Hello,

We sell home goods online and want to add a low-priced robot for hard floors: round, bump-and-go, one that sweeps, vacuums and mops in one pass. Our buyers live in small flats and want a single button, no app and no map. We plan 200,000 a year. At a retail price near 40 euros, it may cost us 11 euros packed.

It has to pass under furniture 80 mm off the floor and lie, ready to use, in our standard carton tray, 350 x 350 mm inside. Please keep it under 1 kg. It should run 1.2 hours on a charge, carry 100 g of dust and mop water together, and hold at least 250 ml of dirt. It must pick up dust, sand and crumbs, also along the skirting board. When it meets a wall or a chair leg, it should be on its way again within 5 seconds.

Parcels get thrown. The packed robot must survive a 0.8 m drop and must not start in the box. It ships with its battery fitted, so the cell needs a UN 38.3 report. Most returns of such products come from hair, dead batteries and blocked filters. Customers should empty the dirt, clean the filter and take off the mop cloth by hand, and change the battery and brushes with one screwdriver.

It charges from the USB lead that we already stock: 5 V, 0.5 A, with a 3.5 x 1.35 mm barrel plug.

The maker is a plastics moulder with a hand assembly line. They have no two-material press and no ultrasonic welder, and they buy in their steel parts.

Regards,
Purchasing, home products

---

**What a wall has to do**

The hardest line in the brief is the wall, because it meets the 11 euros head on. The usual answer is two geared motors, a bumper with switches and a controller that steers. That is a second drive and a ring of sensors. The other way is to let the wall steer. One motor drives two wheels in a turret through a vertical shaft. While the wheels roll, the turret stays put. When they are blocked, the shaft can't turn the axle, so it swings the turret until the wheels find a free way. That needs no sensor, and I take it.

It only works if the shaft's torque beats the friction that holds the turret. The last gear pair decides this. With a 13-tooth bevel pinion on a 16-tooth gear and wheels of 33 mm, the swinging torque is the tyres' pull times 16.5 x 13/16 = 13.4 mm. I estimate that the bearings hold back 2.5 to 5 mm times the same pull. A 2:1 pair would leave 8.3 mm, too near for my taste. So the reduction goes ahead of the shaft: a one-start worm on 30 teeth, then 12 on 32, which is 80:1 at module 0.6.

The motor is a bought size 130. At 10,500 rpm the wheels turn at 10,500/80 x 13/16 = 107 rpm, or 0.18 m/s. It gives 0.7 mN m there, and at 40% efficiency the shaft gets 0.7 x 80 x 0.4 = 22 mN m. Brushes and belts take about 9. The remaining 13 mN m, less some loss in the bevel gears, pulls with about 0.9 N at the floor. I estimate the drag at 0.3 N with a dry mop and 0.85 N with a wet one. That is a thin margin, though the motor gives more torque as it slows.

The turret's neck, 8 mm across, runs over 13 mm in a greased sleeve of the gearbox, and a nylon washer on its end carries the weight. A thrown parcel pulls the wheels the other way. For that, the turret has a disc of 44 mm above a chassis opening of 38 mm, with 0.4 mm between them, so the chassis catches the turret. The shaft's end play runs out over the same 0.4 mm, so the drop test must show that the gears stay whole.

**Stacking up to 70 mm**

The drive sets the height. The wheels reach 33 mm and their well ends at 34. The motor lies above it with its axis at 47.3, the belts run at 59.1, and the highest screw head ends at 66.8. A 2 mm roof over an inside height of 68 gives 70, so 10 mm stay free under the furniture.

The tray sets the width. To reach the skirting board, bristles must stand out past the body. Each brush axis is 79.5 mm off centre and the tufts reach 79, so they sweep 317 mm. On a body of 300 that is 8.5 mm beyond each side, and 16 mm remain to each wall of the tray. A body of 340 with the same overhang would need 357 mm and not fit.

Separate brush motors would cost two more drives. I take the brushes from the top of the turret shaft instead: a pulley there drives one, and a second wheel geared 1:1 to it drives the other in the opposite sense. Round rubber belts span the distance. A gear train would need several more wheels and would jam on hair, where a belt slips.

**Air, dirt and water**

The fan needs thousands of revolutions and the shaft makes 131 rpm, so the fan gets its own 130 motor with an impeller of 52 mm. A roller in the mouth would pick up more, but it needs a third drive and winds up hair. I use a plain mouth with a scraper behind it. I expect 1.55 l/s. Through the 53 x 6 mm slot into the bin that is 4.9 m/s, enough for sand and crumbs. In the 85 x 16 mm mouth it is only about 1.2 m/s, so the brushes and scraper have to throw the grit in.

The bin sits over this air channel. In front of the filter and beside it, there are about 275 ml above its floor, little more than the target. I therefore let it straddle the channel with two feet, which add about 40 ml. Loose dirt above the rim where the air slot opens into the bin can fall back when the fan stops. A rim 9 mm above the floor would keep only about 100 ml, so mine stands 30 mm above it, and 8.5 mm stay free over it for the air. The finger hollows in the bin's cover lie to the left and right of the slot, 68 mm apart, which one hand can span. Unequal corner radii let it in one way round only. Two sponge gaskets, squeezed from 3 mm toward 2 by the shut lid, seal it. The filter slides out by a tab.

A mop fixed to the chassis would take weight off the drive wheels. Mine hangs on a floating plate, free to move 1.5 mm up and 1.2 mm down, so only its own weight and the water press it on the floor. Four barbed prongs hold the plate, and hook-and-loop strips hold the cloth.

**What the moulder can make**

At 200,000 a year nearly every plastic piece is injection moulded. One chassis cavity at 45 s a shot runs 2,500 hours, so single cavities do for the large pieces. The body is ABS, 2 mm thick in floor and roof and mostly 1.5 to 1.6 elsewhere, with 0.6 to 1.5 degrees of draft on most walls. The chassis also forms the wells, the brush bearings and the air channel, which saves brackets. Gears are acetal against nylon, since unlike plastics wear less on each other. Without a two-material press, the tyres are separate TPE rings stretched on their hubs. Without a welder, housings are screwed. Apart from screws and what comes inside bought units, steel is limited to pins, a washer, the touch key's spring and two stepped shafts. On these shafts each gear stops at a shoulder, so the line needs no gauges.

**Power and wires**

Both motors draw about 1 A together, so 1.2 hours asks for 1,200 mAh. A cell of just that capacity would fall a little short, since the controller stops the run at 3.3 V. I take one standard 18650 cell of 2,000 mAh, of which the run uses 60%. A full charge at 0.5 A then lasts over 4 hours. The cell lies behind a door with one screw and plugs in. A rocker switch in a recess underneath cuts the feed to motors and controller, so a knock on the touch key can't start the robot in its box. The charging socket has ears in slots of the chassis, which take the push of the plug.

One board sits behind the fan. The leads are 26 AWG. Those that go to the sides and the front run in guides, and none crosses a moving joint. The charging, switch and battery leads have different plugs. On the board, only the two motors share a type, with plus on the same pin.

**Assembly and service**

The gearbox is built first, with the turret hanging in its sleeve, and is screwed over its well. Axle and turret cap follow from below, then brush pulleys, belts, rear wheels, mop plate, fan and board. The bin is set in, and the shell, with its lid pinned on, goes over it with ten screws from below. Cell, brushes and mop cloth come last. The customer lifts the lid for bin and filter, peels off the cloth, and undoes one screw for the battery or for each brush.

**Check against the brief**

- Furniture 80 mm: met, 70 mm.
- Tray 350 x 350 mm: met, 317 x 310 mm over the bristles.
- Under 1 kg: met on an estimate of 870 g.
- 1.2 hours: met by the sum. 1.2 hours at 1 A take 1,200 of the cell's 2,000 mAh, and the other 800 cover the stop at 3.3 V and the cell's ageing; the run is to be tested.
- 100 g load: to be tested, since a wet mop leaves only about 0.05 N of pull.
- 250 ml: met by volume. Below the rim of the air slot lie about 220 ml over the bin's floor and 40 ml in its feet, 260 ml together. Air flow and filling are to be tested, since dirt up to the rim covers about four fifths of the filter.
- Dust, sand and crumbs: to be tested. Rice will mostly stay behind.
- Skirting board: the bristles reach 8.5 mm past the sides; pick-up there is to be tested.
- Free within 5 s: to be tested on several floors.
- Drop of 0.8 m: to be tested. No start in the box: met with the rocker off; the drop test must show that it stays off.
- UN 38.3: open until the supplier of the cell sends its report.
- Care by hand and one screwdriver: met. The lid opens, and bin cover, filter and cloth come off, without a tool; battery door and brushes have the same 2.6 x 8 mm cross-recess screw.
- Single button: met in daily use with the touch key; the rocker underneath is a main switch.
- Hair: to be tested. There is no roller to wind it up and each brush comes off with one screw, but hair round the drive axle has to be cut away.
- Dead batteries: open. The cell is easy to change, but with the rocker left on, controller and touch chip draw 5 mA, or 120 mAh a day, even after the stop at 3.3 V. A sleep mode between runs has to be worked out.
- Blocked filters: to be tested with fine dust. The filter comes out by hand, but the manual must say after how many runs to clean it, and that number isn't known yet.
- Charging lead: met. The socket is for its 3.5 x 1.35 mm plug, and the charger runs on its 5 V and 0.5 A.
- The maker's limits: met. Tyres are stretched on, housings screwed and steel parts bought; the bristles are bought bundles, laid into the hub's mould in an ordinary press.
- 11 euros: not costed. Parts, moulding, assembly and packing have to be priced and summed before release. The single drive for wheels, steering and brushes, the absence of bump sensors and the moulded-in bearings serve it.

One need outside the brief is missed: nothing senses a stair edge, and a robot that falls down the stairs can hurt someone below. No robot may be sold until infrared edge sensors under the rim stop the drive in time, also when the turret sends the body backward; with a motor that runs one way only, it then stands there until someone lifts it away. Their number and places, their leads and inputs on the board, and the distance in which the robot stops have to be worked out. The sensors are to be tried at a stair, and they add to the cost. The model lacks them.

design.py (build123d, millimetres) builds the pieces and their assembly, and ends with product, the parts list, where each made piece names the folder of its shop programs. Its other words: bodies: what moves as one, the first standing still; joins: how the copies of a body hold; joints: a tree, each at 0 in the pose drawn; after: joints that move first; holds_by: the pair that keeps a setting, or hand, or load; lifted: off the floor for this move; stops: copies that meet at the end of a range; couples: gears, screws, belts and cables; rolls: how it runs on the floor; cables: drawn only; order: each copy with the way it comes from, and how far; show: about six seconds of the product at work; comes_out: pulls right out; along: threaded on before the wire is fixed; bends: pressed aside as the other moves; in_place: wound, tied or threaded where it sits; limbs: a latch, tab or flap that bends as part of its piece; yearly: how many are made in a year; spec: the ratings, loads, sizes and flows of such a product; turn: leaves its place by turning; drives: what moves each axis; tools: tool points with their payload. Part 1 of 3:

FILE: design.py
"""Round bump-and-go robot that sweeps, sucks and mops. It stands on z = 0 and drives toward -y; its left side is +x.
Housings are drawn at their working height, about the body's centre or the axis that they serve."""

import functools
import math
from collections import namedtuple

from build123d import *


# Moulding and fits
WALL = 2
THIN = 1.6  # humps, covers and inner housings
RIB = 1.2
DRAFT = 1
FINE_DRAFT = 0.6  # bosses, ribs and deep bores
SHUT_OFF = 3  # draft of edges along which the mould's halves shut on each other
INSIDE, OUTSIDE, ROOT = 0.8, 2.4, 0.5  # radii where two walls meet, and at the foot of a rib or boss
SUNK = 0.01  # a fillet that crosses another starts so far inside its wall
PLAY = 0.2  # on the diameter of a greased plain bearing
CLOSE_PLAY = 0.15  # of one that keeps gears in mesh
END_PLAY = 0.3
GRIP = 0.03  # interference of a plug, and of a hub on a shaft; with the fine straight knurl, which stands 0.05 over the shaft, a bore is stretched by 4% at most
GAP = 0.3  # round doors, lids and tongues
SEAM = 0.8  # between the large mouldings
LEAD_IN = 0.3
POINT = 0.2  # chamfer of pins and shafts

# Tapping screws for plastics: thread, length, head, head height, pilot, clearance hole, boss
SCREW_D, SCREW_L, SCREW_HEAD, SCREW_HIGH, PILOT, HOLE, BOSS = 2.6, 8, 4.9, 2.1, 2.1, 2.9, 5.6
SMALL_D, SMALL_L, SMALL_HEAD, SMALL_HIGH, SMALL_PILOT, SMALL_HOLE, SMALL_BOSS = 2.2, 6.5, 4.2, 1.8, 1.75, 2.5, 4.8

# Body
BODY_R = 150
HEIGHT = 70
CLEAR = 8  # chassis above the floor
DECK = CLEAR + WALL
ROOF = HEIGHT - WALL
SKIRT = 1.5
SKIRT_Z = 11
SHELL_DRAFT = 1.5
SHOULDER_Z, SHOULDER_R, CROWN_R = 67.5, 141, 138  # step round the top
CHASSIS_R = BODY_R - SKIRT - SEAM
RIM_Z = 16
GROOVE_Y, GROOVE_W, GROOVE_X = -6.5, 8.5, 144.7
KEY_X, KEY_R = 32, 146.3  # two ribs of the shell that key it to the chassis
WELLS = [(side * x, y) for x, y in ((52, -125.5), (112, -83), (79, 20), (115, 67), (59, 114)) for side in (1, -1)]
WELL_D = 6.2
WELL_Z = 57  # seat of the shell screws
SHELL_BOSS, MOAT = 4.65, 0.4  # slim bosses, with the roof thinned round them against sink marks
LABEL, LABEL_Y = (37, 4.5), -47.5
DECK_RIB_X, DECK_RIB_Y, DECK_RIB_Z = 44, (80, 123), 14

# Turret
TURRET_Y = -105
TURRET_WELL_D = 77
HUMP_Z = 34  # ceiling of the turret and brush wells
CEILING_MARKS, MARK_D = [(32, 11), (-32, 11), (-9, 32.5), (15, 30.5)], 5
TURRET_HOLE = 38  # the turret's disc lies over this opening, so that a pull on the wheels ends on the chassis
DISC_D, DISC_Z, DISC_T = 44, HUMP_Z + THIN + 0.4, 1.5
TURRET_D, TURRET_W, TURRET_WALL = 34, 29, 1.5
NECK_D, NECK_FOOT, NECK_Z = 8, 28.5, 42.5  # greased journal of the swivel
SLEEVE_D = NECK_D + 2 * WALL  # the gearbox's sleeve round it
THRUST_BORE, THRUST_D, THRUST_T = 3.2, 7, 0.5  # greased nylon washer M3 on the neck's end
CAP_Z, CAP_SCREW_Y, CAP_SEAT_Z = 11, 11.5, 13.7
BULGE_Z, BULGE_BASE, BULGE_FLAT = 5.9, 18, 11.5
WHEEL_D, WHEEL_W, WHEEL_X = 33, 14, 25
LUGS, LUG_H = 26, 0.9
HUB_D, HUB_RIDGE, TYRE_STRETCH = 26.5, 0.6, 0.3
AXLE_Z = WHEEL_D / 2
AXLE_D, AXLE_L = 2, 60
AXLE_COLLAR = (4, 1.2)
SHAFT_D, SHAFT_Z, SEAT_D, TIP_D = 3, 20.4, 2.5, 2  # journal, lower end, the gears' seats and the belt wheel's

# Bevel gears of the turret. So near to 1 to 1, the shaft swings a blocked turret with 13.4 mm x the tyres' pull, against 2.5 to 5 mm for its bearings
BEVEL_MODULE, BEVEL_BACKLASH, PINION_TEETH, CROWN_TEETH = 1, 0.2, 13, 16
PINION_SPAN, CROWN_SPAN, SHROUD = (4.9, 9.1), (3.9, 7.7), 0.9  # both ends of the teeth, from where the axes cross, and the disc behind them
PINION_TOP = AXLE_Z + PINION_SPAN[1] + SHROUD
CROWN_HUB = (0.1 + TURRET_WALL - TURRET_W / 2, -CROWN_SPAN[0])  # its back runs on the housing and keeps the teeth in mesh

# Gears of the gearbox
MODULE, PRESSURE, BACKLASH = 0.6, 20, 0.12
WORM_D, WORM_FROM, WORM_TO = 5.4, -10, 3.5
WORM_TEETH, STEP_TEETH, OUTPUT_TEETH, BELT_TEETH = 30, 12, 32, 30
STEP_SHIFT, STEP_ANGLE = 0.3, -55
FACE = 4
GEAR_HUB = 5.6
STEP_X, STEP_Y = (MODULE * (STEP_TEETH + OUTPUT_TEETH) / 2 * part(math.radians(STEP_ANGLE)) for part in (math.cos, math.sin))
WORM_Y = STEP_Y - (MODULE * WORM_TEETH + WORM_D) / 2
IDLER_X = MODULE * BELT_TEETH
PIN_D, GEAR_PIN_L, GEAR_PIN_Z = 2, 14, 42.2

# Motor, size 130
MOTOR_D, MOTOR_FLATS, MOTOR_L, MOTOR_CAP = 20.1, 15.1, 25, 5
MOTOR_BOSS, MOTOR_BOSS_H, MOTOR_SHAFT, MOTOR_SHAFT_L = 6.1, 1.6, 2, 9
MOTOR_TAB, MOTOR_TAB_L = 6.6, 3

# Gearbox, about the turret's axis
CASE = 1.5
SPLIT_Z = 47.3  # the motor's axis
CASE_Z = SPLIT_Z - MOTOR_FLATS / 2 - 0.05 - CASE
CASE_TOP = 2 * SPLIT_Z - CASE_Z
WHEEL_Z, GEAR_Z, GEAR_TOP = SPLIT_Z - FACE / 2, SPLIT_Z, 53.9  # undersides of the worm wheel and of the output gear's hub, and the top of both
DRIVE_X = -4.5  # the motor's front
CRADLE = (MOTOR_L + 0.4, MOTOR_D + 0.3)
CRADLE_AT = (DRIVE_X - MOTOR_L / 2, WORM_Y)
CHAMBER, OUTPUT_ROOM = (22.8, 38.7), 21.6
CHAMBER_AT = (DRIVE_X + 0.2 + CASE + CHAMBER[0] / 2, WORM_Y - CRADLE[1] / 2 + CHAMBER[1] / 2)
CASE_SCREWS = [(24, -7), (-20, -8.4), (6, -36.6)]
CASE_PEGS = [(-27.5, -7.8), (0, 15)]
MOUNT_R, MOUNT_ANGLES = 34.5, (45, 135, 178, 325)

# Belts
BELT_D, BELT_Z = 1.5, 59.1
SMALL_PULLEY, LARGE_PULLEY, PULLEY_W = 14, 16, 4.2
PULLEY_Z, PULLEY_TOP = BELT_Z - PULLEY_W / 2, BELT_Z + PULLEY_W / 2
BELT_WHEEL_TOP = PULLEY_TOP + 3
STUD_D = 4.4
WASHER_BORE, WASHER_D, WASHER_T = 2.7, 6, 0.5  # ISO 7089 M2.5

# Side brushes
BRUSH_X, BRUSH_Y = 79.5, -81
BRUSH_WELL_D = 46.5
BRUSH_D, BRUSH_FACE_D, DISH_D, EYE_D = 30, 27, 18, 9.6
BRUSH_Z, BRUSH_SEAT_Z, BRUSH_TOP = 3.5, 7.4, 15
TUFTS, TUFT_REACH, TUFT_SPREAD, STRANDS = 8, 79, 9, 6
TUFT_D, TUFT_ROOT, TUFT_Z, DROOP = 2.5, 9, 7, 11  # height and slope at the hub's rim
TUFT_BEAD, TUFT_BOSS = (3.3, 1.2), 5  # the filaments are fused to a bead, which the hub is moulded round
TUFT_LAY = 5  # slope to which the floor bends them back
SOCKET_D, SOCKET_R = 4.4, 21
SPINDLE_D, SQUARE = 8, 5
SPINDLE_Z = BRUSH_SEAT_Z + THIN
BRUSH_COVER_Z = PULLEY_TOP + 0.4
BRUSH_POST = 14.5

# Rear wheels
REAR_X, REAR_Y = 93, 50
REAR_D, REAR_W, REAR_RIBS = 31, 14.5, 34
REAR_Z = REAR_D / 2
REAR_WELL = (18, 37)
SEAT = (28.4, 5.5)
REAR_PIN_D, REAR_PIN_L = 2.5, 28
BARB, BARB_Z, LIP_W = 0.3, REAR_Z - 0.9, 1.6  # springy lips under each end of the pin

# Mouth, scraper and mop
MOUTH, THROAT, MOUTH_Y = (85, 16), (53, 14), -30
THROAT_Z, RAMP_Z = 11.5, 16  # a ramp leads from the throat to a slot beside the scraper
PORT, INLET_Y = (THROAT[0], 6), -26  # the fan's 1.55 l/s pass it at 4.9 m/s, faster than sand and crumbs fall
SCRAPER, SCRAPER_Y = (91, 3), -18
SCRAPER_L = SCRAPER[0] - GAP
SCRAPER_Z, SCRAPER_TOP, SCRAPER_GRIP = 0.5, 12.5, 0.25
SCRAPER_LIP, SCRAPER_HAUNCH = 1, 0.5  # an even blade of 60 Shore A, which folds back where it meets the floor
PAD, PAD_Y, HEM = (133, 84), 57, 2.5
PILE_T, BACKING_T = 3, 0.5
TAPE, TAPE_X, TAPE_T = (20, 70), 45, 0.8
PLATE, PLATE_T = (127, 78), 1.4  # it floats, and lays the whole pad on the floor by weight: 0.35 N dry, 0.85 N with 50 g of water
PLATE_Z = PILE_T + BACKING_T
PLATE_TOP = PLATE_Z + 2 * TAPE_T + PLATE_T
MOP_RISE, MOP_DROP = CLEAR - PLATE_TOP, 1.2
PRONG_T, PRONG_W, PRONG_Y, PRONG_BARB, PRONG_BEND = 1.2, 8.4, 31, 0.9, 4.5  # four barbed prongs guide it in the chassis
PRONG_X, PRONG_WINDOW = PLATE[0] / 2 - 1.8, 3.5  # the barbs face inward, each over a window, so that peeling the pad off draws them further over their sleeves
PRONG_SLOT, PRONG_SEAT = (2.3, PRONG_W + 0.2), 14
CORNERS, CORNER_L, CORNER_H = (137, 92), 12, 0.8
GATE_PAD = (0, 30)

# Rocker switch 21 x 15
ROCKER_AT, ROCKER_RECESS, ROCKER_FIELD = (-110.5, -7), (23, 30), (34, 36)
ROCKER_RIM, ROCKER_CUT = (21, 15), (19.4, 13)  # the cut-out of 19.2 takes 0.2 more in a panel over 1.5
ROCKER_Z = 13.5
ROCKER_DEPTH, ROCKER_TAB_L, ROCKER_TABS, ROCKER_TILT = 12.5, 7.5, (0, 7), 10

# Battery bay
DOOR, DOOR_AT, DOOR_R = (45.5, 83.5), (112.8, -12), 4
DOOR_SCREW, DOOR_TAB_D = (87.3, DOOR_AT[1]), 9
DOOR_EDGE = DOOR_AT[0] + DOOR[0] / 2
DOOR_SEAT = DECK + THIN
TONGUE_W, TONGUE_L, TONGUE_Y = 8, 2.5, 22
BAY, BAY_AT, BAY_Z = (34, 78), (111, DOOR_AT[1]), 32
CELL_D, CELL_L = 18.4, 68  # 18650 with its end caps and sleeve
CELL_AT = (104, DOOR_AT[1] - 4, 21.2)
CELL_PAD = (14, 40, 3)
CELL_SOCKET, CELL_SOCKET_AT = (9.5, 6), (121, 8)

# Charging socket for a 3.5 x 1.35 plug, along the radius at this angle
JACK_ANGLE, JACK_TONGUE = 167.8, 14
JACK_Z, JACK_R = 18, 146.4
JACK, JACK_NOSE_D, JACK_NOSE_L, JACK_TAG_L, JACK_TAG_Y = (9, 8, 7), 6, 3.2, 4, 2.5
JACK_EARS, JACK_EARS_AT = (1.5, 12), 3.5  # they stand in slots of the chassis, which take the plug's push and leverage

# Dust bin
BIN, BIN_AT = (154, 67), (0, -25.5)
BIN_R, BIN_REAR_R = 20, 8  # unequal corners: it enters its shaft one way only
BIN_WALL, BIN_TOP, BIN_PLAY = 1.5, 63.5, 0.5
GUIDE_Z, GUIDE_LEAD, GUIDE_X = 28, 3, 54  # fins on the chassis that lead its feet to their seat
LUG_X, LUG_Y, LUG_W, LUG_Z, HOOK = BIN[0] / 2 + 1, -10, 10, BIN_TOP - 13, 0.7
EAR_W, THUMB = LUG_W + 6, 5.4  # each hook of the cover has a lip for the thumb
PORT_Z = 20.6  # seat of both gaskets
GASKET_T, GASKET_SQUEEZED, GASKET_W = 3, 2, 3  # closed-cell EPDM sponge, drawn squeezed by a third under a narrow bead; bin, chassis and lid give way by a part of that
BEAD_W, BEAD_H = 1, 1.2
BIN_SEAT = PORT_Z + GASKET_SQUEEZED + BEAD_H
TUNNEL_W = 98
BIN_GATE, GATE_WELL = (TUNNEL_W / 2 + 6, BIN_AT[1]), (9, 0.7)  # the stub of the bin's sprue stands free in a well of the chassis
CHIMNEY_Z = 55  # rim of the air slot in the bin; about 260 ml of dirt lie below it
LOW_Z = 34  # the edges of the bin's floor and feet lie below this, those of its upright walls have their middle above
OUTLET_Y = 1
FILTER_Y, FILTER_W, FILTER_T, CLOTH_T = -6.5, 94, 3, 1
FILTER_H = BIN_TOP - BIN_SEAT - BIN_WALL - GAP
FILTER_BORDER, PANES, BAR = 3.5, 4, 1.3
FILTER_GUIDE, SILL = FILTER_T / 2 + 1, 2.5  # the filter is drawn against its guides and a sill above and below
BOW_L, BOW_T, DETENT = 24, 1, 0.25  # a spring bow in each edge clicks under a bead on the bin's wall, and keeps the filter in with 2 to 5 N
FILTER_Z = BIN_SEAT + BIN_WALL + FILTER_H / 2
FILTER_TAB = (20, 8)
FILTER_GATE = 4  # pad for the sprue on the middle bar, clear of guides and cover
FINGER, FINGER_AT, FINGER_DEEP = (22, 26), (45, -38), 10  # on either side of the air slot's rim

# Lid and touch key
LID_W, LID_FRONT, LID_R = 170, -65, 25
HINGE_Y, HINGE_Z = 13.5, 66.9
KNUCKLE = HEIGHT - HINGE_Z
LEDGE_Z = HINGE_Z - KNUCKLE
LID_OPEN = 96
LID_PIN_L, LID_PIN_DEEP = 12, 8
CATCH_Y, CATCH_W, CATCH_Z, CATCH_HOLD, CATCH_RAMP, CATCH_BEND = -31, 13, 52.5, 1, 65, 5
CATCH_WINDOW, WINDOW_Y = (3.5, CATCH_W + 5), CATCH_Y - 1.5  # the catch swings forward as the lid opens
HOLDER_T, HOLDER_IN = 1.4, 1.3  # a rib of the lid that follows the bin's rim, so far inside it
COLLAR_Z = 40
SCOOP, SCOOP_Z, LID_TAB = (36, 23), 59, (22, 3)
SHELL_GATE, SPRUE_HOLE = (0, 12.7), 5.5  # the sprue stands on the ledge under the lid, and is drilled out
KEY, KEY_AT = (26, 18), (0, 93)
SPRING_D, SPRING_WIRE, SPRING_COILS, SPRING_FREE = 8, 0.5, 7, 23

# Fan
SCROLL_R, SCROLL_Y = 32, 46
FAN_AT = (-3, 47.5)
FAN_Z = PORT_Z - THIN
FAN_TOP = 32
FAN_MOTOR_Z = FAN_TOP + THIN
DUCT_W, DUCT_END = 58, 147
CUTOFF, DIFFUSER_Y = (2, 76), 112
PLENUM, PLENUM_AT = (56, 66), (0, 30)
INLET_D = 24
IMPELLER_D, BLADES, BLADE_T = 52, 9, 1.3
FAN_FEET = [(side * 38, y) for y in (24, 104) for side in (1, -1)]
FAN_SCREWS = [(side * x, y) for x, y in ((35.6, SCROLL_Y), (33, 130)) for side in (1, -1)]
CLAMP_Z, CLAMP_EAR = 52, 13.5
VENTS, VENT_W, VENT_PITCH = 11, 3.5, 5

# Board and its JST connectors
BOARD, BOARD_AT, BOARD_Z, BOARD_T = (84, 36), (0, 91), 47, 1.6
BOARD_CORNER, BOARD_HOLE = 2, 2.7
BOARD_TOP = BOARD_Z + BOARD_T
BOARD_SCREWS = [(27, 0), (-27, 0)]
Series = namedtuple("Series", "name pitch ends wide high mated pin drill")  # ends: what a header is longer than its poles' pitches
ZH, PH, XH = Series("ZH", 1.5, 1.5, 3.5, 4.5, 5.6, 0.5, 0.73), Series("PH", 2, 1.9, 4.5, 6, 8, 0.5, 0.75), Series("XH", 2.5, 2.4, 5.75, 7, 9.8, 0.64, 1)
HEADER_Y = -10
# x, poles, series and turn. Only the two motors share a plug, with plus on pin 1 of both, so no lead fits where it would do harm
HEADERS = {"charge": (-34, 2, ZH, 0), "rocker": (-24, 2, XH, 0), "drive": (-14, 2, PH, 0), "fan": (14, 2, PH, 180), "cell": (33, 3, PH, 0)}
WIRE_D, CHARGE_WIRE_D = 1.2, 1  # 26 AWG; the ZH plug takes thinner insulation
FORKS = [((-97, BRUSH_Y), HUMP_Z), ((-REAR_X, REAR_Y), HUMP_Z - 1), ((REAR_X, REAR_Y), HUMP_Z - 1)]  # wire guides and the humps they stand on
FORK_GAP, FORK_Z = 3, 46

CENTRE = [(0, 0)]
SIDES = (1, -1)
CUT = Mode.SUBTRACT
FROM_BASE = (Align.CENTER, Align.CENTER, Align.MIN)
BRUSHES = [(side * BRUSH_X, BRUSH_Y) for side in SIDES]


def lean(height, angle=DRAFT):
    return abs(height) * math.tan(math.radians(angle))


def polar(radius, angle):
    return radius * math.cos(math.radians(angle)), radius * math.sin(math.radians(angle))


def grown(size, by):
    return size[0] + 2 * by, size[1] + 2 * by


def shifted(spots, by):
    return [(x + by[0], y + by[1]) for x, y in spots]


MOUNTS = [polar(MOUNT_R, angle) for angle in MOUNT_ANGLES]
BRUSH_POSTS = [(0, side * BRUSH_POST) for side in SIDES]
CAP_SCREWS = [(0, side * CAP_SCREW_Y) for side in SIDES]
CLAMP_SCREWS = [(0, side * CLAMP_EAR) for side in SIDES]
MOTOR_TABS = [(side * MOTOR_TAB, 0) for side in SIDES]
STEP = [(STEP_X, STEP_Y)]
PORTS = [(0, INLET_Y), (0, OUTLET_Y)]
PRONG_SLOTS = [(side * (PRONG_X - 0.25 + PRONG_SLOT[0] / 2), PAD_Y + way * PRONG_Y) for side in SIDES for way in SIDES]


def outline(corners, plane=Plane.XY):
    """A closed sketch; a corner with a third number is rounded to that radius."""
    with BuildSketch() as sketch:
        Polygon(*[corner[:2] for corner in corners], align=None)
        for u, v, radius in (corner for corner in corners if len(corner) == 3):
            fillet(sketch.vertices().sort_by_distance((u, v, 0))[0], radius)
    return plane * sketch.sketch


def turned(profile, spots=CENTRE, mode=Mode.ADD):
    """Revolves a profile of (radius, z) about an upright axis at each spot."""
    solid = revolve(outline(profile, Plane.XZ), Axis.Z, mode=Mode.PRIVATE)
    with Locations(*spots):
        add(solid, mode=mode)


def edges_at(shape, z):
    """The edges that lie level at that height."""
    return shape.edges().filter_by(lambda edge: all(abs((edge @ part).Z - z) < 0.001 for part in (0, 0.3, 1)))


def outer_edges(shape):
    """The edges at which the shape has a sharp outside corner."""

    def juts(edge):
        spot, (first, second) = edge @ 0.5, [face for face, own in faces if edge in own]
        apart = first.normal_at(spot) - second.normal_at(spot)
        return apart.length > 0.3 and not shape.is_inside(spot + apart * 0.05)

    faces = [(face, set(face.edges())) for face in shape.faces()]
    return shape.edges().filter_by(lambda edge: sum(edge in own for face, own in faces) == 2).filter_by(juts)


def blended(shape, z0, z1, root=0, tip=0):
    """The shape with a fillet of radius root to the wall that it stands on at z0, and with its edges at z1 rounded to tip."""
    wall, solids = Solid.make_box(4 * BODY_R, 4 * BODY_R, 1, Plane((-2 * BODY_R, -2 * BODY_R, z0 - (z1 > z0)))), []
    for solid in shape.solids():
        if tip:
            solid = solid.fillet(tip, edges_at(solid, z1))
        if root:
            joined = solid.fuse(wall)
            solid = joined.fillet(root, edges_at(joined, z0).filter_by(lambda edge: edge.length < 3 * BODY_R)).cut(wall)
        solids.append(solid)
    return solids


def post(d, z0, z1, spots=CENTRE, draft=FINE_DRAFT, mode=Mode.ADD, root=0, tip=0):
    """A round boss or pocket that is d across at z0 and narrows toward z1."""
    solid = revolve(outline([(0, z0), (d / 2, z0), (d / 2 - lean(z1 - z0, draft), z1), (0, z1)], Plane.XZ), Axis.Z, mode=Mode.PRIVATE)
    with Locations(*spots):
        add(blended(solid, z0, z1, root, tip), mode=mode)


def bore(d, z0, z1, spots=CENTRE, draft=0):
    """A hole formed by a core pin, with its lead-in at z0."""
    mouth = z0 + math.copysign(LEAD_IN, z1 - z0)
    turned([(0, z0), (d / 2 + LEAD_IN, z0), (d / 2, mouth), (d / 2 - lean(z1 - mouth, draft), z1), (0, z1)], spots, CUT)


def pilot(d, z0, z1, spots=CENTRE):
    """The tapered hole of a tapping screw, d across in the middle of the thread's grip."""
    bore(d + 2 * lean(SCREW_L / 3, FINE_DRAFT), z0, z1, spots, FINE_DRAFT)


def bearing(d, z0, waist, z1):
    """A plain bearing formed by two tapered pins, d across where they meet."""
    for end in (z0, z1):
        bore(d + 2 * lean(abs(end - waist) - LEAD_IN, FINE_DRAFT), end, waist, draft=FINE_DRAFT)


def drafted(sketch, z0, z1, draft=DRAFT, mode=Mode.ADD, root=0, tip=0):
    """Extrudes a plan outline from z0, narrowing toward z1."""
    faces = [Pos(0, 0, z0) * (face if (face.normal_at().Z > 0) == (z1 > z0) else -face) for face in sketch.faces()]
    add(blended(extrude(faces, abs(z1 - z0), taper=draft, mode=Mode.PRIVATE), z0, z1, root, tip), mode=mode)


def plan(size, spots=CENTRE, radius=0):
    with BuildSketch() as sketch:
        with Locations(*spots):
            RectangleRounded(*size, radius) if radius else Rectangle(*size)
    return sketch.sketch


def block(size, z0, z1, spots=CENTRE, radius=0, draft=DRAFT, mode=Mode.ADD, root=0, tip=0):
    """A rectangular pad or pocket of that size at z0, narrowing toward z1."""
    drafted(plan(size, spots, radius), z0, z1, draft, mode, root, tip)


def ribs(lines, z0, z1, thick=RIB, draft=FINE_DRAFT, root=0):
    """Straight ribs, each from one spot to another, that are thick at z0 and narrow toward z1."""
    plans = []
    for start, end in lines:
        run = Vector(end) - Vector(start)
        plans += plan((run.length, thick), [Location(Vector(start) + run / 2, math.degrees(math.atan2(run.Y, run.X)))]).faces()
    drafted(Sketch(plans), z0 - math.copysign(SUNK, z1 - z0) if root else z0, z1, draft, root=root)


def symmetric(half):
    """A section's corners, from those of its right half."""
    return half + [(-u, *rest) for u, *rest in half[::-1]]


def taper(wide, y, z0, z1):
    """A bar along x that is so wide at z0, and narrows toward z1 at the angle of a shut-off."""
    section = outline(symmetric([(wide / 2, z0), (wide / 2 - lean(z1 - z0, SHUT_OFF), z1)]), Plane.YZ)
    return Pos(0, y) * extrude(section, BODY_R + WALL, both=True, mode=Mode.PRIVATE)


def snap_arms(section, x, y, wide, z0, z1):
    """A left and a right arm of that section, which is measured outward from x. They taper from their roots at z0, for the steel that forms their barbs."""
    arms = [extrude(outline([(side * (x + u), z) for u, z in section], Plane.XZ.offset(-y)), wide, both=True, mode=Mode.PRIVATE) for side in SIDES]
    return [arm & taper(wide, y, z0, z1) for arm in arms]


def mirrored(lines):
    return [[(side * x, y) for x, y in line] for line in lines for side in SIDES]


def cross_bore(d, x0, x1, y, z, turn=0):
    """Cuts a round seat along x, or along the direction turned from x."""
    with Locations(Rot(0, 0, turn) * Pos((x0 + x1) / 2, y, z)):
        Cylinder(d / 2, abs(x1 - x0), rotation=(0, 90, 0), mode=CUT)


# ---------------------------------------------------------------- chassis and shell


def wheel_arch(grow):
    """The room of a rear wheel about its own axle, or the hump over it."""
    wide, long = grown(REAR_WELL, grow)
    radius = REAR_D / 2 + 2 + grow
    touch = polar(radius, 5)
    with BuildPart() as arch:
        with BuildSketch(Plane.YZ):
            with BuildLine():
                Polyline((-touch[0], REAR_Z + touch[1]), (-long / 2, CLEAR), (long / 2, CLEAR), (touch[0], REAR_Z + touch[1]))
                ThreePointArc((touch[0], REAR_Z + touch[1]), (0, REAR_Z + radius), (-touch[0], REAR_Z + touch[1]))
            make_face()
        extrude(amount=wide, both=True)
        block((wide, 2 * long), CLEAR, REAR_Z + 2 * radius, mode=Mode.INTERSECT)
        fillet([edge for side in (0, -1) for edge in arch.faces().sort_by(Axis.X)[side].edges() if edge.center().Z > DECK], INSIDE + grow)
        if grow:
            split(bisect_by=Plane.XY.offset(DECK))
    return blended(arch.part, DECK, HUMP_Z, INSIDE if grow else 0)


def pin_way():
    """The way of a rear pin: up to its saddles in the well's walls, and past the lips beside them."""
    mouth, saddle, nip = SEAT[1] / 2, REAR_PIN_D / 2 + 0.15, REAR_PIN_D / 2 - BARB
    slope = (BARB_Z - 0.4 - CLEAR) / (mouth - nip)
    to_saddle = [(mouth, CLEAR), (saddle, CLEAR + slope * (mouth - saddle)), (saddle - 0.1, REAR_Z + REAR_PIN_D / 2, saddle - 0.2)]
    with BuildPart() as way:
        extrude(outline(symmetric(to_saddle), Plane.YZ), SEAT[0] / 2, both=True)
        block((REAR_WELL[0] + 2 * (THIN + GAP), 2 * SEAT[1]), CLEAR, REAR_Z + WALL, draft=SHUT_OFF, mode=Mode.INTERSECT)
        extrude(outline(symmetric([(mouth, CLEAR), (nip, BARB_Z - 0.4), (nip, BARB_Z)]), Plane.YZ), SEAT[0] / 2, both=True)
    return way.part


def funnel(grow, mode):
    """The mouth, narrowing to the throat and then to the slot under the bin."""
    mouth, rise = grown(MOUTH, grow), grow / 2
    lower = [Pos(0, MOUTH_Y, CLEAR + rise) * plan(mouth, radius=mouth[1] / 2 - 0.3), Pos(0, MOUTH_Y, THROAT_Z + rise) * plan(grown(THROAT, grow + lean(PORT_Z - THROAT_Z)), radius=1 + grow)]
    upper = [Pos(0, INLET_Y, z) * plan(grown(PORT, grow + lean(PORT_Z - z)), radius=1 + grow) for z in (RAMP_Z + rise, PORT_Z)]
    way = loft([section.face() for section in lower + upper], ruled=True, mode=Mode.PRIVATE)
    add(blended(way.split(Plane.XY.offset(DECK)), DECK, PORT_Z, INSIDE) if grow else way, mode=mode)


def bin_outline(grow):
    x, front, back = BIN[0] / 2 + grow, BIN_AT[1] - BIN[1] / 2 - grow, BIN_AT[1] + BIN[1] / 2 + grow
    return outline([(x, back, BIN_REAR_R + grow), (-x, back, BIN_REAR_R + grow), (-x, front, BIN_R + grow), (x, front, BIN_R + grow)])


def bin_guides():
    """Fins round the bin's feet, with a long lead-in at the top of each."""
    levels = ((DECK, 0), (GUIDE_Z - 3 * GUIDE_LEAD, 0), (GUIDE_Z, GUIDE_LEAD))
    way_in = loft([(Pos(0, 0, z) * bin_outline(BIN_PLAY - lean(BIN_TOP - z) + lead)).face() for z, lead in levels], ruled=True, mode=Mode.PRIVATE)
    reaches = (-1, GUIDE_LEAD + 1.5)
    lines = [[(BIN[0] / 2 + out, 0) for out in reaches], *[[(GUIDE_X, way * (BIN[1] / 2 + out)) for out in reaches] for way in SIDES]]
    with BuildPart() as guides:
        ribs([shifted(line, BIN_AT) for line in mirrored(lines)], DECK, GUIDE_Z, 1.4)
        add(way_in, mode=CUT)
    return guides.part


def door_outline(grow):
    with BuildSketch() as sketch:
        with Locations(DOOR_AT):
            RectangleRounded(*grown(DOOR, grow), DOOR_R + grow)
        with Locations((DOOR_SCREW[0] + 2, DOOR_SCREW[1])):
            SlotCenterToCenter(4, DOOR_TAB_D + 2 * grow)
    return sketch.sketch


def chord(offset):
    """Half the length of a rib that ends in the chassis's rim."""
    return math.sqrt((CHASSIS_R - 0.1) ** 2 - (offset + RIB / 2 + ROOT) ** 2) - ROOT


def at_jack(radius):
    return [Rot(0, 0, JACK_ANGLE) * Pos(radius, 0)]


def dish_section():
    """Deck and rim, with a blend between them."""
    top, foot = CHASSIS_R - lean(RIM_Z - DECK, SHELL_DRAFT), CHASSIS_R - THIN
    blend = [(foot, DECK + INSIDE), (foot, DECK), (foot - INSIDE, DECK)]
    with BuildSketch() as sketch:
        with BuildLine():
            Polyline(blend[-1], (0, DECK), (0, CLEAR), (CHASSIS_R - 0.1, CLEAR), (CHASSIS_R, DECK), (top, RIM_Z), (top - 1.3, RIM_Z), blend[0])
            Bezier(*blend)
        make_face()
        fillet(sketch.vertices().sort_by_distance((CHASSIS_R, CLEAR, 0))[0], 1.5)
    return Plane.XZ * sketch.sketch


def jack_tongue():
    """It fills the shell's notch under the charging socket."""
    with BuildPart() as tongue:
        block((3, JACK_TONGUE + 1), DECK, JACK_Z, [(BODY_R - 1.65, 0)])
        add(taper(JACK_TONGUE, 0, DECK, JACK_Z), mode=Mode.INTERSECT)
    return Rot(0, 0, JACK_ANGLE) * tongue.part


@functools.cache
def make_chassis():
    turret, wheels = [(0, TURRET_Y)], [(side * REAR_X, REAR_Y) for side in SIDES]
    mounts = shifted(MOUNTS, turret[0])
    cover_posts = [spot for brush in BRUSHES for spot in shifted(BRUSH_POSTS, brush)]
    hump_top, jack_floor, jack_top = HUMP_Z + THIN, JACK_Z - JACK[2] / 2, JACK_Z + JACK[2] / 2
    notch_x, notch_w = GROOVE_X - SKIRT - SEAM, GROOVE_W + 2 * (SKIRT + GAP)
    with BuildPart() as chassis:
        # Dish with its rim and stiffening ribs
        revolve(dish_section(), Axis.Z)
        lengthwise = mirrored([((DECK_RIB_X, way * chord(DECK_RIB_X)), (DECK_RIB_X, BIN_AT[1] + way * (BIN[1] / 2 + 4))) for way in SIDES])
        ribs(lengthwise + [((-chord(y), y), (chord(y), y)) for y in DECK_RIB_Y], DECK, DECK_RIB_Z, root=ROOT)
        block((5.6, notch_w + 2 * THIN), DECK, RIM_Z, [(side * (notch_x - THIN + 2.8), GROOVE_Y) for side in SIDES])

        # Towers of the shell screws
        post(WELL_D + 2 * THIN, DECK, WELL_Z + WALL, WELLS, root=INSIDE)

        # Turret well, with the gearbox's bosses
        post(TURRET_WELL_D + 2 * THIN, DECK, hump_top, turret, 2, root=INSIDE, tip=OUTSIDE / 2)
        post(BOSS + 0.2, hump_top, SPLIT_Z - WALL, mounts, root=ROOT)

        # Brush wells, with spindle bearings and cover posts
        post(BRUSH_WELL_D + 2 * THIN, DECK, hump_top, BRUSHES, DRAFT, root=INSIDE, tip=OUTSIDE)
        post(SPINDLE_D + 2 * WALL, hump_top, PULLEY_Z - 0.05, BRUSHES, root=INSIDE)
        post(BOSS + 0.4, hump_top, BRUSH_COVER_Z, cover_posts, root=ROOT)
        ribs([shifted(BRUSH_POSTS, brush) for brush in BRUSHES], hump_top, PULLEY_Z - 3, 1.4)

        # Rear wheel humps and wire guides
        with Locations(*wheels):
            add(wheel_arch(THIN))
        lips = symmetric([(SEAT[1] / 2 + 0.5, DECK), (REAR_PIN_D / 2 + 0.5, BARB_Z)])
        for x, y in wheels:
            for side in SIDES:
                extrude(Pos(x + side * (SEAT[0] / 2 - 1 - LIP_W / 2), y) * outline(lips, Plane.YZ), LIP_W / 2, both=True)
            block((THIN, SEAT[1] + THIN), DECK, REAR_Z + WALL, [(x + side * (SEAT[0] + THIN) / 2, y) for side in SIDES], draft=FINE_DRAFT)  # end stops
        for (x, y), foot in FORKS:
            post(2.6, foot + 0.5, FORK_Z, [(x + side * (FORK_GAP + 2.6) / 2, y) for side in SIDES])

        # Air way: funnel, scraper holder, channel to the fan and the fan's bosses
        funnel(3, Mode.ADD)
        block(grown(SCRAPER, THIN), DECK, SCRAPER_TOP + THIN, [(0, SCRAPER_Y)], 1, root=INSIDE)
        block(grown(PLENUM, THIN), DECK, FAN_Z, [PLENUM_AT], 4, root=INSIDE)
        block(PLENUM, FAN_Z, DECK, [PLENUM_AT], 4 - THIN, mode=CUT, tip=INSIDE)
        post(BOSS + 0.2, DECK, FAN_Z, FAN_FEET, root=ROOT)
        add(bin_guides())
        post(GATE_WELL[0], DECK, DECK - GATE_WELL[1], [BIN_GATE], 45, CUT)

        # Battery bay, switch housing and the cradle of the charging socket
        block(grown(DOOR, GAP + THIN), DECK, DOOR_SEAT, [DOOR_AT], 3)
        block(grown(BAY, THIN), DOOR_SEAT, BAY_Z + THIN, [BAY_AT], 4, root=INSIDE, tip=OUTSIDE)
        post(DOOR_TAB_D + 2 * (GAP + THIN), DECK, DOOR_SEAT + THIN, [DOOR_SCREW])
        post(BOSS + 0.2, DOOR_SEAT, DOOR_SEAT + SCREW_L + 1.5, [DOOR_SCREW])
        block(grown(ROCKER_RECESS, THIN), DECK, ROCKER_Z + THIN, [ROCKER_AT], 2, root=INSIDE)
        add(jack_tongue())
        block((3, JACK_TONGUE), DECK, CLEAR, at_jack(BODY_R - 1.65))
        block(grown(JACK, 1.4), DECK, jack_top, at_jack(JACK_R - JACK[0] / 2), draft=FINE_DRAFT)
        block(grown(JACK_EARS, 1.7), DECK, jack_top, at_jack(JACK_R - JACK_EARS_AT), draft=FINE_DRAFT)

        # Corner ribs round the mop, the sleeves of its plate, and the gate pad over it
        block(grown(PRONG_SLOT, 1.3), DECK, PRONG_SEAT, PRONG_SLOTS)
        x, ends = CORNERS[0] / 2, [(way, PAD_Y + way * CORNERS[1] / 2) for way in SIDES]
        ribs(mirrored([line for way, y in ends for line in (((x + RIB / 2, y), (x - CORNER_L, y)), ((x, y), (x, y - way * CORNER_L)))]), CLEAR, CLEAR - CORNER_H, draft=0)
        post(10, CLEAR, CLEAR - CORNER_H, [GATE_PAD], 30)

        # Pockets from below
        turned([(0, CLEAR), (WELL_D / 2 + 0.5, CLEAR), (WELL_D / 2, CLEAR + 0.5), (WELL_D / 2 - lean(WELL_Z - CLEAR, FINE_DRAFT), WELL_Z), (0, WELL_Z)], WELLS, CUT)
        bore(SMALL_HOLE, WELL_Z, WELL_Z + WALL, WELLS)
        post(TURRET_WELL_D, CLEAR, HUMP_Z, turret, 2, CUT, tip=INSIDE)
        post(TURRET_HOLE, HUMP_Z, hump_top, turret, 0, CUT)
        post(MARK_D, HUMP_Z, HUMP_Z + 0.3, shifted(CEILING_MARKS, turret[0]), 0, CUT)
        post(BRUSH_WELL_D, CLEAR, HUMP_Z, BRUSHES, DRAFT, CUT, tip=INSIDE)
        post(HOLE, HUMP_Z, BRUSH_COVER_Z - SCREW_L - THIN, cover_posts, mode=CUT)
        with Locations(*wheels):
            add(wheel_arch(0), mode=CUT)
            add(pin_way(), mode=CUT)
        funnel(0, CUT)
        block(SCRAPER, CLEAR, SCRAPER_TOP, [(0, SCRAPER_Y)], draft=FINE_DRAFT, mode=CUT)
        block(LABEL, CLEAR, CLEAR + 0.3, [(0, LABEL_Y)], draft=0, mode=CUT)
        block(grown(PRONG_SLOT, lean(PRONG_SEAT - CLEAR, FINE_DRAFT)), CLEAR, PRONG_SEAT, PRONG_SLOTS, draft=FINE_DRAFT, mode=CUT)
        block(ROCKER_FIELD, CLEAR, CLEAR + 0.3, [ROCKER_AT], draft=0, mode=CUT)
        block(ROCKER_RECESS, CLEAR, ROCKER_Z, [ROCKER_AT], 1, mode=CUT, tip=INSIDE)
        block(ROCKER_CUT[::-1], ROCKER_Z, ROCKER_Z + THIN, [ROCKER_AT], draft=0, mode=CUT)
        drafted(door_outline(GAP), CLEAR, DECK, 0, CUT)
        post(DOOR_TAB_D + 2 * GAP, DECK, DOOR_SEAT, [DOOR_SCREW], 0, CUT)
        pilot(PILOT, DOOR_SEAT, DOOR_SEAT + SCREW_L, [DOOR_SCREW])
        block(BAY, DECK, BAY_Z, [BAY_AT], 4 - THIN, mode=CUT, tip=INSIDE)
        block(grown(CELL_SOCKET[::-1], PLAY), BAY_Z, BAY_Z + THIN, [CELL_SOCKET_AT], draft=0, mode=CUT)

        # Saddles of the cell, and its end stop
        ribs([((BAY_AT[0] - BAY[0] / 2 - 0.3, y), (CELL_AT[0] + CELL_D / 2 + 2, y)) for y in (CELL_AT[1] + way * CELL_L / 5 for way in SIDES)], BAY_Z, CELL_AT[2] + 2)
        cross_bore(CELL_D, CELL_AT[1] - CELL_L / 2, CELL_AT[1] + CELL_L / 2, -CELL_AT[0], CELL_AT[2], 90)
        block((8, RIB), BAY_Z, CELL_AT[2] + 4, [(CELL_AT[0], CELL_AT[1] + CELL_L / 2 + 0.9)])

        # Holes and notches from above
        pilot(PILOT, SPLIT_Z - WALL, hump_top, mounts)
        pilot(PILOT, BRUSH_COVER_Z, BRUSH_COVER_Z - SCREW_L, cover_posts)
        pilot(PILOT, FAN_Z, DECK, FAN_FEET)
        post(SPINDLE_D + GAP, PULLEY_Z, HUMP_Z, BRUSHES, mode=CUT)
        block((8, TONGUE_W + 1), DECK, DOOR_SEAT, [(DOOR_EDGE - 1, DOOR_AT[1] + way * TONGUE_Y) for way in SIDES], draft=0, mode=CUT)
        block(grown(JACK, 0.15), jack_top, jack_floor, at_jack(JACK_R - JACK[0] / 2), draft=FINE_DRAFT, mode=CUT)
        block(grown(JACK_EARS, 0.15), jack_top, jack_floor, at_jack(JACK_R - JACK_EARS_AT), draft=FINE_DRAFT, mode=CUT)
        block(grown(JACK, -0.8), jack_floor, DECK, at_jack(JACK_R - JACK[0] / 2), mode=CUT)
        block((6, JACK_NOSE_D + 0.3), jack_top, JACK_Z, at_jack(JACK_R + 2), mode=CUT)
        block((4, 1.6), jack_top, JACK_Z - 1, [at_jack(JACK_R - JACK[0] - 1)[0] * Pos(0, side * JACK_TAG_Y) for side in SIDES], mode=CUT)
        cross_bore(JACK_NOSE_D + 0.15, JACK_R, BODY_R + 1, 0, JACK_Z, JACK_ANGLE)
        block((12, notch_w + 0.3), RIM_Z, CLEAR, [(side * (notch_x + 5.85), GROOVE_Y) for side in SIDES], mode=CUT)
        block((RIB + 0.9, 6), RIM_Z, CLEAR, [(side * KEY_X, math.sqrt(KEY_R**2 - KEY_X**2) + 2.6) for side in SIDES], mode=CUT)
    return chassis.part


def lid_outline(grow):
    x, front, back = LID_W / 2 + grow, LID_FRONT - grow, HINGE_Y + KNUCKLE + grow
    return outline([(x, back), (-x, back), (-x, front, LID_R + grow), (x, front, LID_R + grow)])


def side_grooves(grow):
    """The upright groove in each side of the shell, or the hump behind it."""
    spread = lean(HEIGHT - SKIRT_Z) + grow
    block(grown((20, GROOVE_W), spread), HEIGHT, SKIRT_Z - 1, [(side * (GROOVE_X + 10), GROOVE_Y) for side in SIDES], INSIDE + lean(HEIGHT - SKIRT_Z) + grow, mode=CUT)


def finger_scoop(grow):
    """The hollow in front of the lid and under its tab, or the hump behind it."""
    back = BIN_AT[1] - BIN[1] / 2 - BIN_PLAY - THIN + grow / 2
    sections = []
    for z, narrower, shorter in ((HEIGHT, 0, 0), (SCOOP_Z - grow, 4, 9)):
        x, front, rear = SCOOP[0] / 2 + grow - narrower, LID_FRONT - SCOOP[1] - grow + shorter, back - lean(HEIGHT - z)
        sections.append(outline([(x, rear), (-x, rear), (-x, front, 13 + grow - narrower), (x, front, 13 + grow - narrower)], Plane.XY.offset(z)).face())
    scoop = loft(sections, ruled=True, mode=Mode.PRIVATE)
    add(blended(scoop.split(Plane.XY.offset(ROOF + SUNK), Keep.BOTTOM), ROOF + SUNK, SCOOP_Z, INSIDE) if grow else blended(scoop, HEIGHT, SCOOP_Z, tip=INSIDE), mode=CUT)


def bin_shaft(grow):
    """The shaft that guides the bin, with a bay for each hook of its cover, or the collar round it."""
    top = LEDGE_Z - THIN if grow else LEDGE_Z
    play = BIN_PLAY + grow - lean(LEDGE_Z - top)
    with BuildSketch() as sketch:
        add(bin_outline(play))
        add(plan(grown((2 * THUMB, EAR_W), play + 0.3), [(side * LUG_X, LUG_Y) for side in SIDES], 1.3 + grow))
        if grow:
            fillet(sketch.vertices(Select.LAST).filter_by(lambda corner: abs(corner.X) < LUG_X + WALL), INSIDE)
    drafted(sketch.sketch, top, COLLAR_Z, mode=CUT, root=INSIDE if grow else 0)


def vent_spots():
    return [((k - (VENTS - 1) / 2) * VENT_PITCH, BODY_R - 3) for k in range(VENTS)]


def pin_slots(grow=0):
    """A slot for each pin of the lid, open from below."""
    foot = LEDGE_Z - THIN - WALL
    with BuildPart() as slots:
        block(grown((4.6, PIN_D + PLAY + 2 * lean(HINGE_Z - foot, SHUT_OFF)), grow), foot, ROOF + grow, [(side * (LID_W / 2 + GAP + 1.8), HINGE_Y) for side in SIDES], draft=SHUT_OFF)
    return slots.part


def jack_notch():
    """The notch in the skirt round the charging socket and its tongue."""
    wide = JACK_TONGUE + 2 * GAP
    with BuildPart() as notch:
        block((8, wide), SKIRT_Z, JACK_Z + 0.2, [(BODY_R, 0)], draft=0)
        with Locations((BODY_R, 0, JACK_Z)):
            Cylinder(JACK_NOSE_D / 2 + 0.1, 8, rotation=(0, 90, 0))
        block((6, wide), SKIRT_Z, JACK_Z + JACK_NOSE_D, [(BODY_R - 2, 0)], draft=SHUT_OFF, mode=Mode.INTERSECT)
    return Rot(0, 0, JACK_ANGLE) * notch.part


@functools.cache
def make_top_shell(drilled=True):
    top_r = BODY_R - lean(SHOULDER_Z - SKIRT_Z, SHELL_DRAFT)
    pocket_z, pocket_x = LEDGE_Z - THIN, LID_W / 2 + GAP
    with BuildPart() as room:
        turned([(0, SKIRT_Z), (BODY_R - SKIRT, SKIRT_Z), (top_r - SKIRT, SHOULDER_Z - WALL, 2.4), (SHOULDER_R - 0.7, SHOULDER_Z - WALL, 4), (CROWN_R - 0.7, ROOF, 2), (0, ROOF)])
        post(SHELL_BOSS + 2 * RIB, ROOF, ROOF + MOAT, [well for well in WELLS if math.hypot(*well) < CROWN_R - SHELL_BOSS], 30)
        side_grooves(SKIRT)
        fillet(room.edges(Select.NEW).filter_by(lambda edge: edge.center().Z > SKIRT_Z + 1), INSIDE)
        drafted(lid_outline(GAP + THIN + INSIDE + 0.1), ROOF, HEIGHT, 0, CUT)  # the moats end at the recess's wall
        drafted(lid_outline(GAP + THIN - lean(WALL)), ROOF, pocket_z, mode=CUT, root=INSIDE)
        post(SPRUE_HOLE + 2, pocket_z, pocket_z - 0.8, [SHELL_GATE], 45, CUT)
        bin_shaft(SKIRT)
        finger_scoop(WALL)
        fillet(edges_at(room.part, SCOOP_Z - WALL).sort_by(Axis.Y)[-1], INSIDE)
        post(SHELL_BOSS, HEIGHT, WELL_Z + WALL, WELLS, mode=CUT)
        block((THIN, CATCH_W + 2), ROOF, CATCH_Z, [(side * (pocket_x + THIN / 2 - 0.1), CATCH_Y) for side in SIDES], draft=FINE_DRAFT, mode=CUT)  # keepers
        block((RIB + 0.9, 8), ROOF, SKIRT_Z - 1, [(side * KEY_X, math.sqrt(KEY_R**2 - KEY_X**2) + 3.5) for side in SIDES], draft=0.5, mode=CUT)
        fillet(room.edges(Select.NEW).filter_by(lambda edge: edge.center().Z > SKIRT_Z + 1), ROOT)
    with BuildPart() as shell:
        turned([(0, SKIRT_Z), (BODY_R, SKIRT_Z), (top_r, SHOULDER_Z, 4), (SHOULDER_R, SHOULDER_Z, 2), (CROWN_R, HEIGHT, 4), (0, HEIGHT)])
        add(room.part, mode=CUT)
        side_grooves(0)
        for well in WELLS:
            pilot(SMALL_PILOT, WELL_Z + WALL, ROOF + MOAT if math.hypot(*well) < CROWN_R else SHOULDER_Z - 1, [well])

        # Recess of the lid, with the bin's shaft, the hinge pins' slots and the catches' windows
        drafted(lid_outline(GAP + 0.1), HEIGHT, LEDGE_Z, mode=CUT, tip=INSIDE)
        bin_shaft(0)
        if drilled:
            post(SPRUE_HOLE, LEDGE_Z, pocket_z - 1, [SHELL_GATE], 0, CUT)
        finger_scoop(0)
        add(pin_slots(), mode=CUT)
        block(CATCH_WINDOW, LEDGE_Z + INSIDE, pocket_z, [(side * (pocket_x - 0.05 - CATCH_WINDOW[0] / 2), WINDOW_Y) for side in SIDES], draft=0, mode=CUT)

        # Touch key, air outlet and charging socket
        block(KEY, ROOF, HEIGHT, [KEY_AT], 6, 0, CUT)
        block((VENT_W, 10), PORT_Z + 1, FAN_TOP - 0.5, vent_spots(), draft=0, mode=CUT)
        add(jack_notch(), mode=CUT)
    return shell.part


def catch_arms(section):
    return snap_arms(section, LID_W / 2, CATCH_Y, CATCH_W, ROOF, COLLAR_Z)

def make_lid():
    edge, wall_y, cover_z = LID_W / 2, HINGE_Y, BIN_TOP + BIN_WALL
    with BuildPart() as hollow:
        drafted(outline([(edge - SKIRT, wall_y), (SKIRT - edge, wall_y), (SKIRT - edge, LID_FRONT + SKIRT, LID_R - SKIRT), (edge - SKIRT, LID_FRONT + SKIRT, LID_R - SKIRT)]), LEDGE_Z, ROOF)
        block((2 * LID_PIN_DEEP + 3, 2 * KNUCKLE), ROOF, LEDGE_Z, [(side * edge, HINGE_Y + 0.5) for side in SIDES], mode=CUT)
        block((SCOOP[0] - 10, 6), LEDGE_Z, ROOF, [(0, LID_FRONT)])  # finger notch
    with BuildPart() as holder:
        drafted(bin_outline(-HOLDER_IN), ROOF, cover_z)
        drafted(bin_outline(lean(ROOF - cover_z) - HOLDER_IN - HOLDER_T), cover_z, ROOF, mode=CUT)
        ribs([[(side * (BIN[0] / 2 - HOLDER_IN - HOLDER_T / 2), CATCH_Y) for side in SIDES]], ROOF, cover_z, HOLDER_T)  # it stiffens the lid from catch to catch
    with BuildPart() as lid:
        drafted(lid_outline(0), HINGE_Z, HEIGHT)
        drafted(lid_outline(0), HINGE_Z, LEDGE_Z)
        chamfer(edges_at(lid.part, LEDGE_Z), ROOT)
        swing = [(LID_FRONT - 1, LEDGE_Z), (HINGE_Y + KNUCKLE - PLAY, LEDGE_Z, KNUCKLE - 0.05), (HINGE_Y + KNUCKLE - PLAY, HEIGHT, KNUCKLE - 0.05), (LID_FRONT - 1, HEIGHT)]
        extrude(outline(swing, Plane.YZ), LID_W, both=True, mode=Mode.INTERSECT)
        add(hollow.part, mode=CUT)
        block((LID_TAB[0], 2 * LID_TAB[1]), ROOF, HEIGHT, [(0, LID_FRONT)], 2)
        add(holder.part)  # it holds the bin down on its gaskets, close to the catches
        for side in SIDES:
            block((4, CATCH_W + 2), LEDGE_Z, ROOF, [(side * edge, CATCH_Y)], mode=CUT)
            cross_bore(PIN_D - GRIP, side * (edge - LID_PIN_DEEP), side * (edge + 1), HINGE_Y, HINGE_Z)
        reach, tip = GAP + CATCH_HOLD, CATCH_Z - lean(CATCH_HOLD, 90 - CATCH_RAMP)
        barb = [(0, CATCH_Z + lean(GAP, 90 - CATCH_RAMP)), (reach, tip), (reach, tip - 0.4), (-0.2, CATCH_Z - 4)]
        add(catch_arms([(-1.6, ROOF), (-0.12, ROOF), (-0.12, HINGE_Z), *barb, (-1.3, CATCH_Z - 4)]))
    return lid.part


def make_touch_cap():
    with BuildPart() as cap:
        block(grown(KEY, -0.1), ROOF, HEIGHT, radius=5.9, draft=2)
        block(grown(KEY, 3), ROOF, ROOF - RIB, radius=9, draft=0)
        block(grown(KEY, -THIN), ROOF - RIB, HEIGHT - THIN, radius=6 - THIN, draft=2, mode=CUT)
        turned([(SPRING_D / 2 + 0.8, HEIGHT - THIN), (SPRING_D / 2 + 1.6, ROOF - RIB), (SPRING_D / 2 + 2, ROOF - RIB), (SPRING_D / 2 + 2.1, HEIGHT - THIN)])  # a funnel leads the spring to its seat
    return cap.part


def make_battery_door():
    with BuildPart() as door:
        drafted(door_outline(0), CLEAR, DECK, 0)
        post(DOOR_TAB_D, DECK, DOOR_SEAT, [DOOR_SCREW], 3)
        post(SCREW_HEAD + 0.7, CLEAR, DECK + 0.2, [DOOR_SCREW], 2, CUT)
        bore(HOLE, DECK + 0.2, DOOR_SEAT, [DOOR_SCREW])
        tongue = [(DOOR_EDGE - 2.5, DECK), (DOOR_EDGE + TONGUE_L, DECK), (DOOR_EDGE + TONGUE_L, DECK + 1), (DOOR_EDGE, DOOR_SEAT), (DOOR_EDGE - 1.5, DOOR_SEAT)]
        for way in SIDES:
            extrude(outline(tongue, Plane.XZ.offset(-DOOR_AT[1] - way * TONGUE_Y)), TONGUE_W / 2, both=True)
    return door.part


# ---------------------------------------------------------------- turret and wheels


def turret_outline(grow):
    with BuildSketch() as sketch:
        Circle(TURRET_D / 2 + grow)
        Rectangle(TURRET_W + 2 * grow, 2 * TURRET_D, mode=Mode.INTERSECT)
        if grow < 0:
            fillet(sketch.vertices(), 1.2)
    return sketch.sketch


def make_turret():
    """Its neck stands in a pit, into which the gearbox's sleeve reaches down."""
    pit, top, thrust_z = SLEEVE_D + 1.6, DISC_Z + DISC_T, PINION_TOP + 0.1
    neck_top = NECK_D / 2 - lean(NECK_Z - NECK_FOOT, FINE_DRAFT)
    with BuildPart() as turret:
        drafted(turret_outline(lean(DISC_Z - AXLE_Z, FINE_DRAFT)), DISC_Z, AXLE_Z, FINE_DRAFT, root=INSIDE)
        drafted(turret_outline(-TURRET_WALL), AXLE_Z, DISC_Z, FINE_DRAFT, CUT, tip=INSIDE)
        post(DISC_D, DISC_Z, top, draft=0)
        post(pit + 2 * TURRET_WALL, DISC_Z, NECK_FOOT - TURRET_WALL, root=INSIDE, tip=OUTSIDE)
        post(SHAFT_D + 2 * WALL, NECK_FOOT, thrust_z)
        post(SMALL_BOSS + 0.3, DISC_Z, AXLE_Z - 1, CAP_SCREWS)
        ribs([((0, side * CAP_SCREW_Y), (0, side * (TURRET_D / 2 - 1))) for side in SIDES], DISC_Z, AXLE_Z, 1.5)
        ribs([CAP_SCREWS], DISC_Z, NECK_FOOT - 1, 3)
        post(pit, top, NECK_FOOT, mode=CUT, tip=INSIDE)
        turned([(0, NECK_FOOT), (NECK_D / 2 + 0.4, NECK_FOOT), (NECK_D / 2, NECK_FOOT + 0.4), (neck_top, NECK_Z - LEAD_IN), (neck_top - LEAD_IN, NECK_Z), (0, NECK_Z)])
        bearing(SHAFT_D + CLOSE_PLAY, thrust_z, NECK_FOOT, NECK_Z)
        pilot(SMALL_PILOT, AXLE_Z - 1, AXLE_Z + SMALL_L, CAP_SCREWS)
        post(SMALL_HOLE, top, AXLE_Z + SMALL_L + TURRET_WALL, CAP_SCREWS, mode=CUT)
        cross_bore(AXLE_D + CLOSE_PLAY, -TURRET_W, TURRET_W, 0, AXLE_Z)
    return turret.part


def make_turret_cap():
    def bulge(inset):
        base, flat = BULGE_BASE / 2 - inset * 0.4, BULGE_FLAT / 2 - inset * 0.5
        mouth = [(base + lean(AXLE_Z - CAP_Z), AXLE_Z)] if inset else []
        return outline(symmetric([(flat, BULGE_Z + inset), (base, CAP_Z + inset), *mouth]), Plane.YZ)

    with BuildPart() as hollow:
        extrude(bulge(TURRET_WALL), TURRET_W, both=True)
        end = TURRET_W / 2 - TURRET_WALL
        extrude(outline(symmetric([(end, AXLE_Z), (end - lean(AXLE_Z - BULGE_Z), BULGE_Z)]), Plane.XZ), TURRET_D, both=True, mode=Mode.INTERSECT)
        fillet(hollow.edges() - edges_at(hollow.part, AXLE_Z), INSIDE)
        drafted(turret_outline(-TURRET_WALL), AXLE_Z, CAP_Z + TURRET_WALL, tip=INSIDE)
        post(SMALL_BOSS + 2.8, CAP_Z, AXLE_Z, CAP_SCREWS, mode=CUT)
        block((SMALL_BOSS + 2.4, 4), CAP_Z, AXLE_Z, [(0, side * (CAP_SCREW_Y + 2.5)) for side in SIDES], mode=CUT)
        block((RIB + 0.3, 8), BULGE_Z, AXLE_Z - 1.3, [(CROWN_HUB[1] + AXLE_COLLAR[1] + 1, 0)], mode=CUT)  # thrust rib of the axle's collar
    with BuildPart() as cap:
        block(grown((TURRET_W, TURRET_D), 1), AXLE_Z, CAP_Z)
        extrude(bulge(0), TURRET_W, both=True)
        drafted(turret_outline(0), AXLE_Z, BULGE_Z, mode=Mode.INTERSECT)
        add(hollow.part, mode=CUT)
        post(SMALL_HEAD + 0.8, CAP_Z - 1, CAP_SEAT_Z, CAP_SCREWS, DRAFT, CUT)
        post(SMALL_BOSS + 0.15, AXLE_Z, AXLE_Z - 1, CAP_SCREWS, 0, CUT)
        post(SMALL_HOLE, CAP_SEAT_Z, AXLE_Z, CAP_SCREWS, 0, CUT)
        cross_bore(AXLE_D + CLOSE_PLAY, -TURRET_W, TURRET_W, 0, AXLE_Z)
    return cap.part


def wheel_core(rim_d, wide, hub_d, hub_wide):
    """Hollows a wheel from both sides, leaving rim, web and hub."""
    for side in SIDES:
        turned([(hub_d / 2 + 0.15, side * THIN / 2, INSIDE), (rim_d / 2 - 0.15, side * THIN / 2, INSIDE), (rim_d / 2, side * wide / 2), (hub_d / 2, side * wide / 2)], mode=CUT)
        turned([(0, 0), (hub_d / 2 + 0.1, 0), (hub_d / 2 - 0.05, side * hub_wide / 2), (0, side * hub_wide / 2)])


def hub_profile(radius):
    half = [(radius + HUB_RIDGE, 0.5), (radius, 1.3), (radius - 0.1, WHEEL_W / 2)]
    return [(r, -z) for r, z in half[::-1]] + half


def make_drive_hub():
    with BuildPart() as hub:
        turned([(0, -WHEEL_W / 2), *hub_profile(HUB_D / 2), (0, WHEEL_W / 2)])
        wheel_core(HUB_D - 2 * THIN, WHEEL_W, 5.5, WHEEL_W)
        bore(AXLE_D - GRIP, -WHEEL_W / 2, AXLE_L / 2 - WHEEL_X)
    return hub.part


def tread(d, count, depth, wide, share, turn=0):
    """One half of a ribbed tread, from the wheel's middle to z = wide; share is the part of a pitch that a rib's crest takes."""
    pitch = 360 / count
    steps = ((-share / 2 - 0.12, depth), (-share / 2, 0), (share / 2, 0), (share / 2 + 0.12, depth))
    sections = [outline([polar(d / 2 - drop - sunk, turn + (k + part) * pitch) for k in range(count) for part, sunk in steps], Plane.XY.offset(z)) for z, drop in ((0, 0), (wide, 0.3))]
    loft([section.face() for section in sections], ruled=True)


def make_tyre():
    with BuildPart() as tyre:
        tread(WHEEL_D, LUGS, LUG_H, WHEEL_W / 2, 0.5)
        tread(WHEEL_D, LUGS, LUG_H, -WHEEL_W / 2, 0.5, 120 / LUGS)
        turned([(0, -WHEEL_W / 2), *hub_profile(HUB_D / 2 - TYRE_STRETCH), (0, WHEEL_W / 2)], mode=CUT)
    return tyre.part


def make_rear_wheel():
    hub_wide = REAR_WELL[0] - 1
    with BuildPart() as wheel:
        for side in SIDES:
            tread(REAR_D, REAR_RIBS, 0.6, side * REAR_W / 2, 0.5)
        wheel_core(REAR_D - 5, REAR_W, 6, hub_wide)
        bearing(REAR_PIN_D + PLAY, -hub_wide / 2, 0, hub_wide / 2)
    return wheel.part


def rod(d, length):
    with BuildPart() as pin:
        Cylinder(d / 2, length, align=FROM_BASE)
        chamfer(pin.edges().filter_by(GeomType.CIRCLE), POINT)
    return pin.part


def shaft_profile(start, *steps):
    """(radius, z) round a shaft whose steps are each a diameter and the z at which it ends; a step that a hub is pressed over begins with a lead-in."""
    corners, z0 = [(0, start)], start
    for before, (d, z1), after in zip((0, *[d for d, z in steps]), steps, (*[d for d, z in steps[1:]], 0)):
        first, last = (POINT if not other else POINT / 2 for other in (before, after))
        corners += [(d / 2 - first, z0), (d / 2, z0 + first)] if before < d else [(d / 2, z0)]
        corners += [(d / 2, z1 - last), (d / 2 - last, z1)] if after < d else [(d / 2, z1)]
        z0 = z1
    return corners + [(0, z0)]
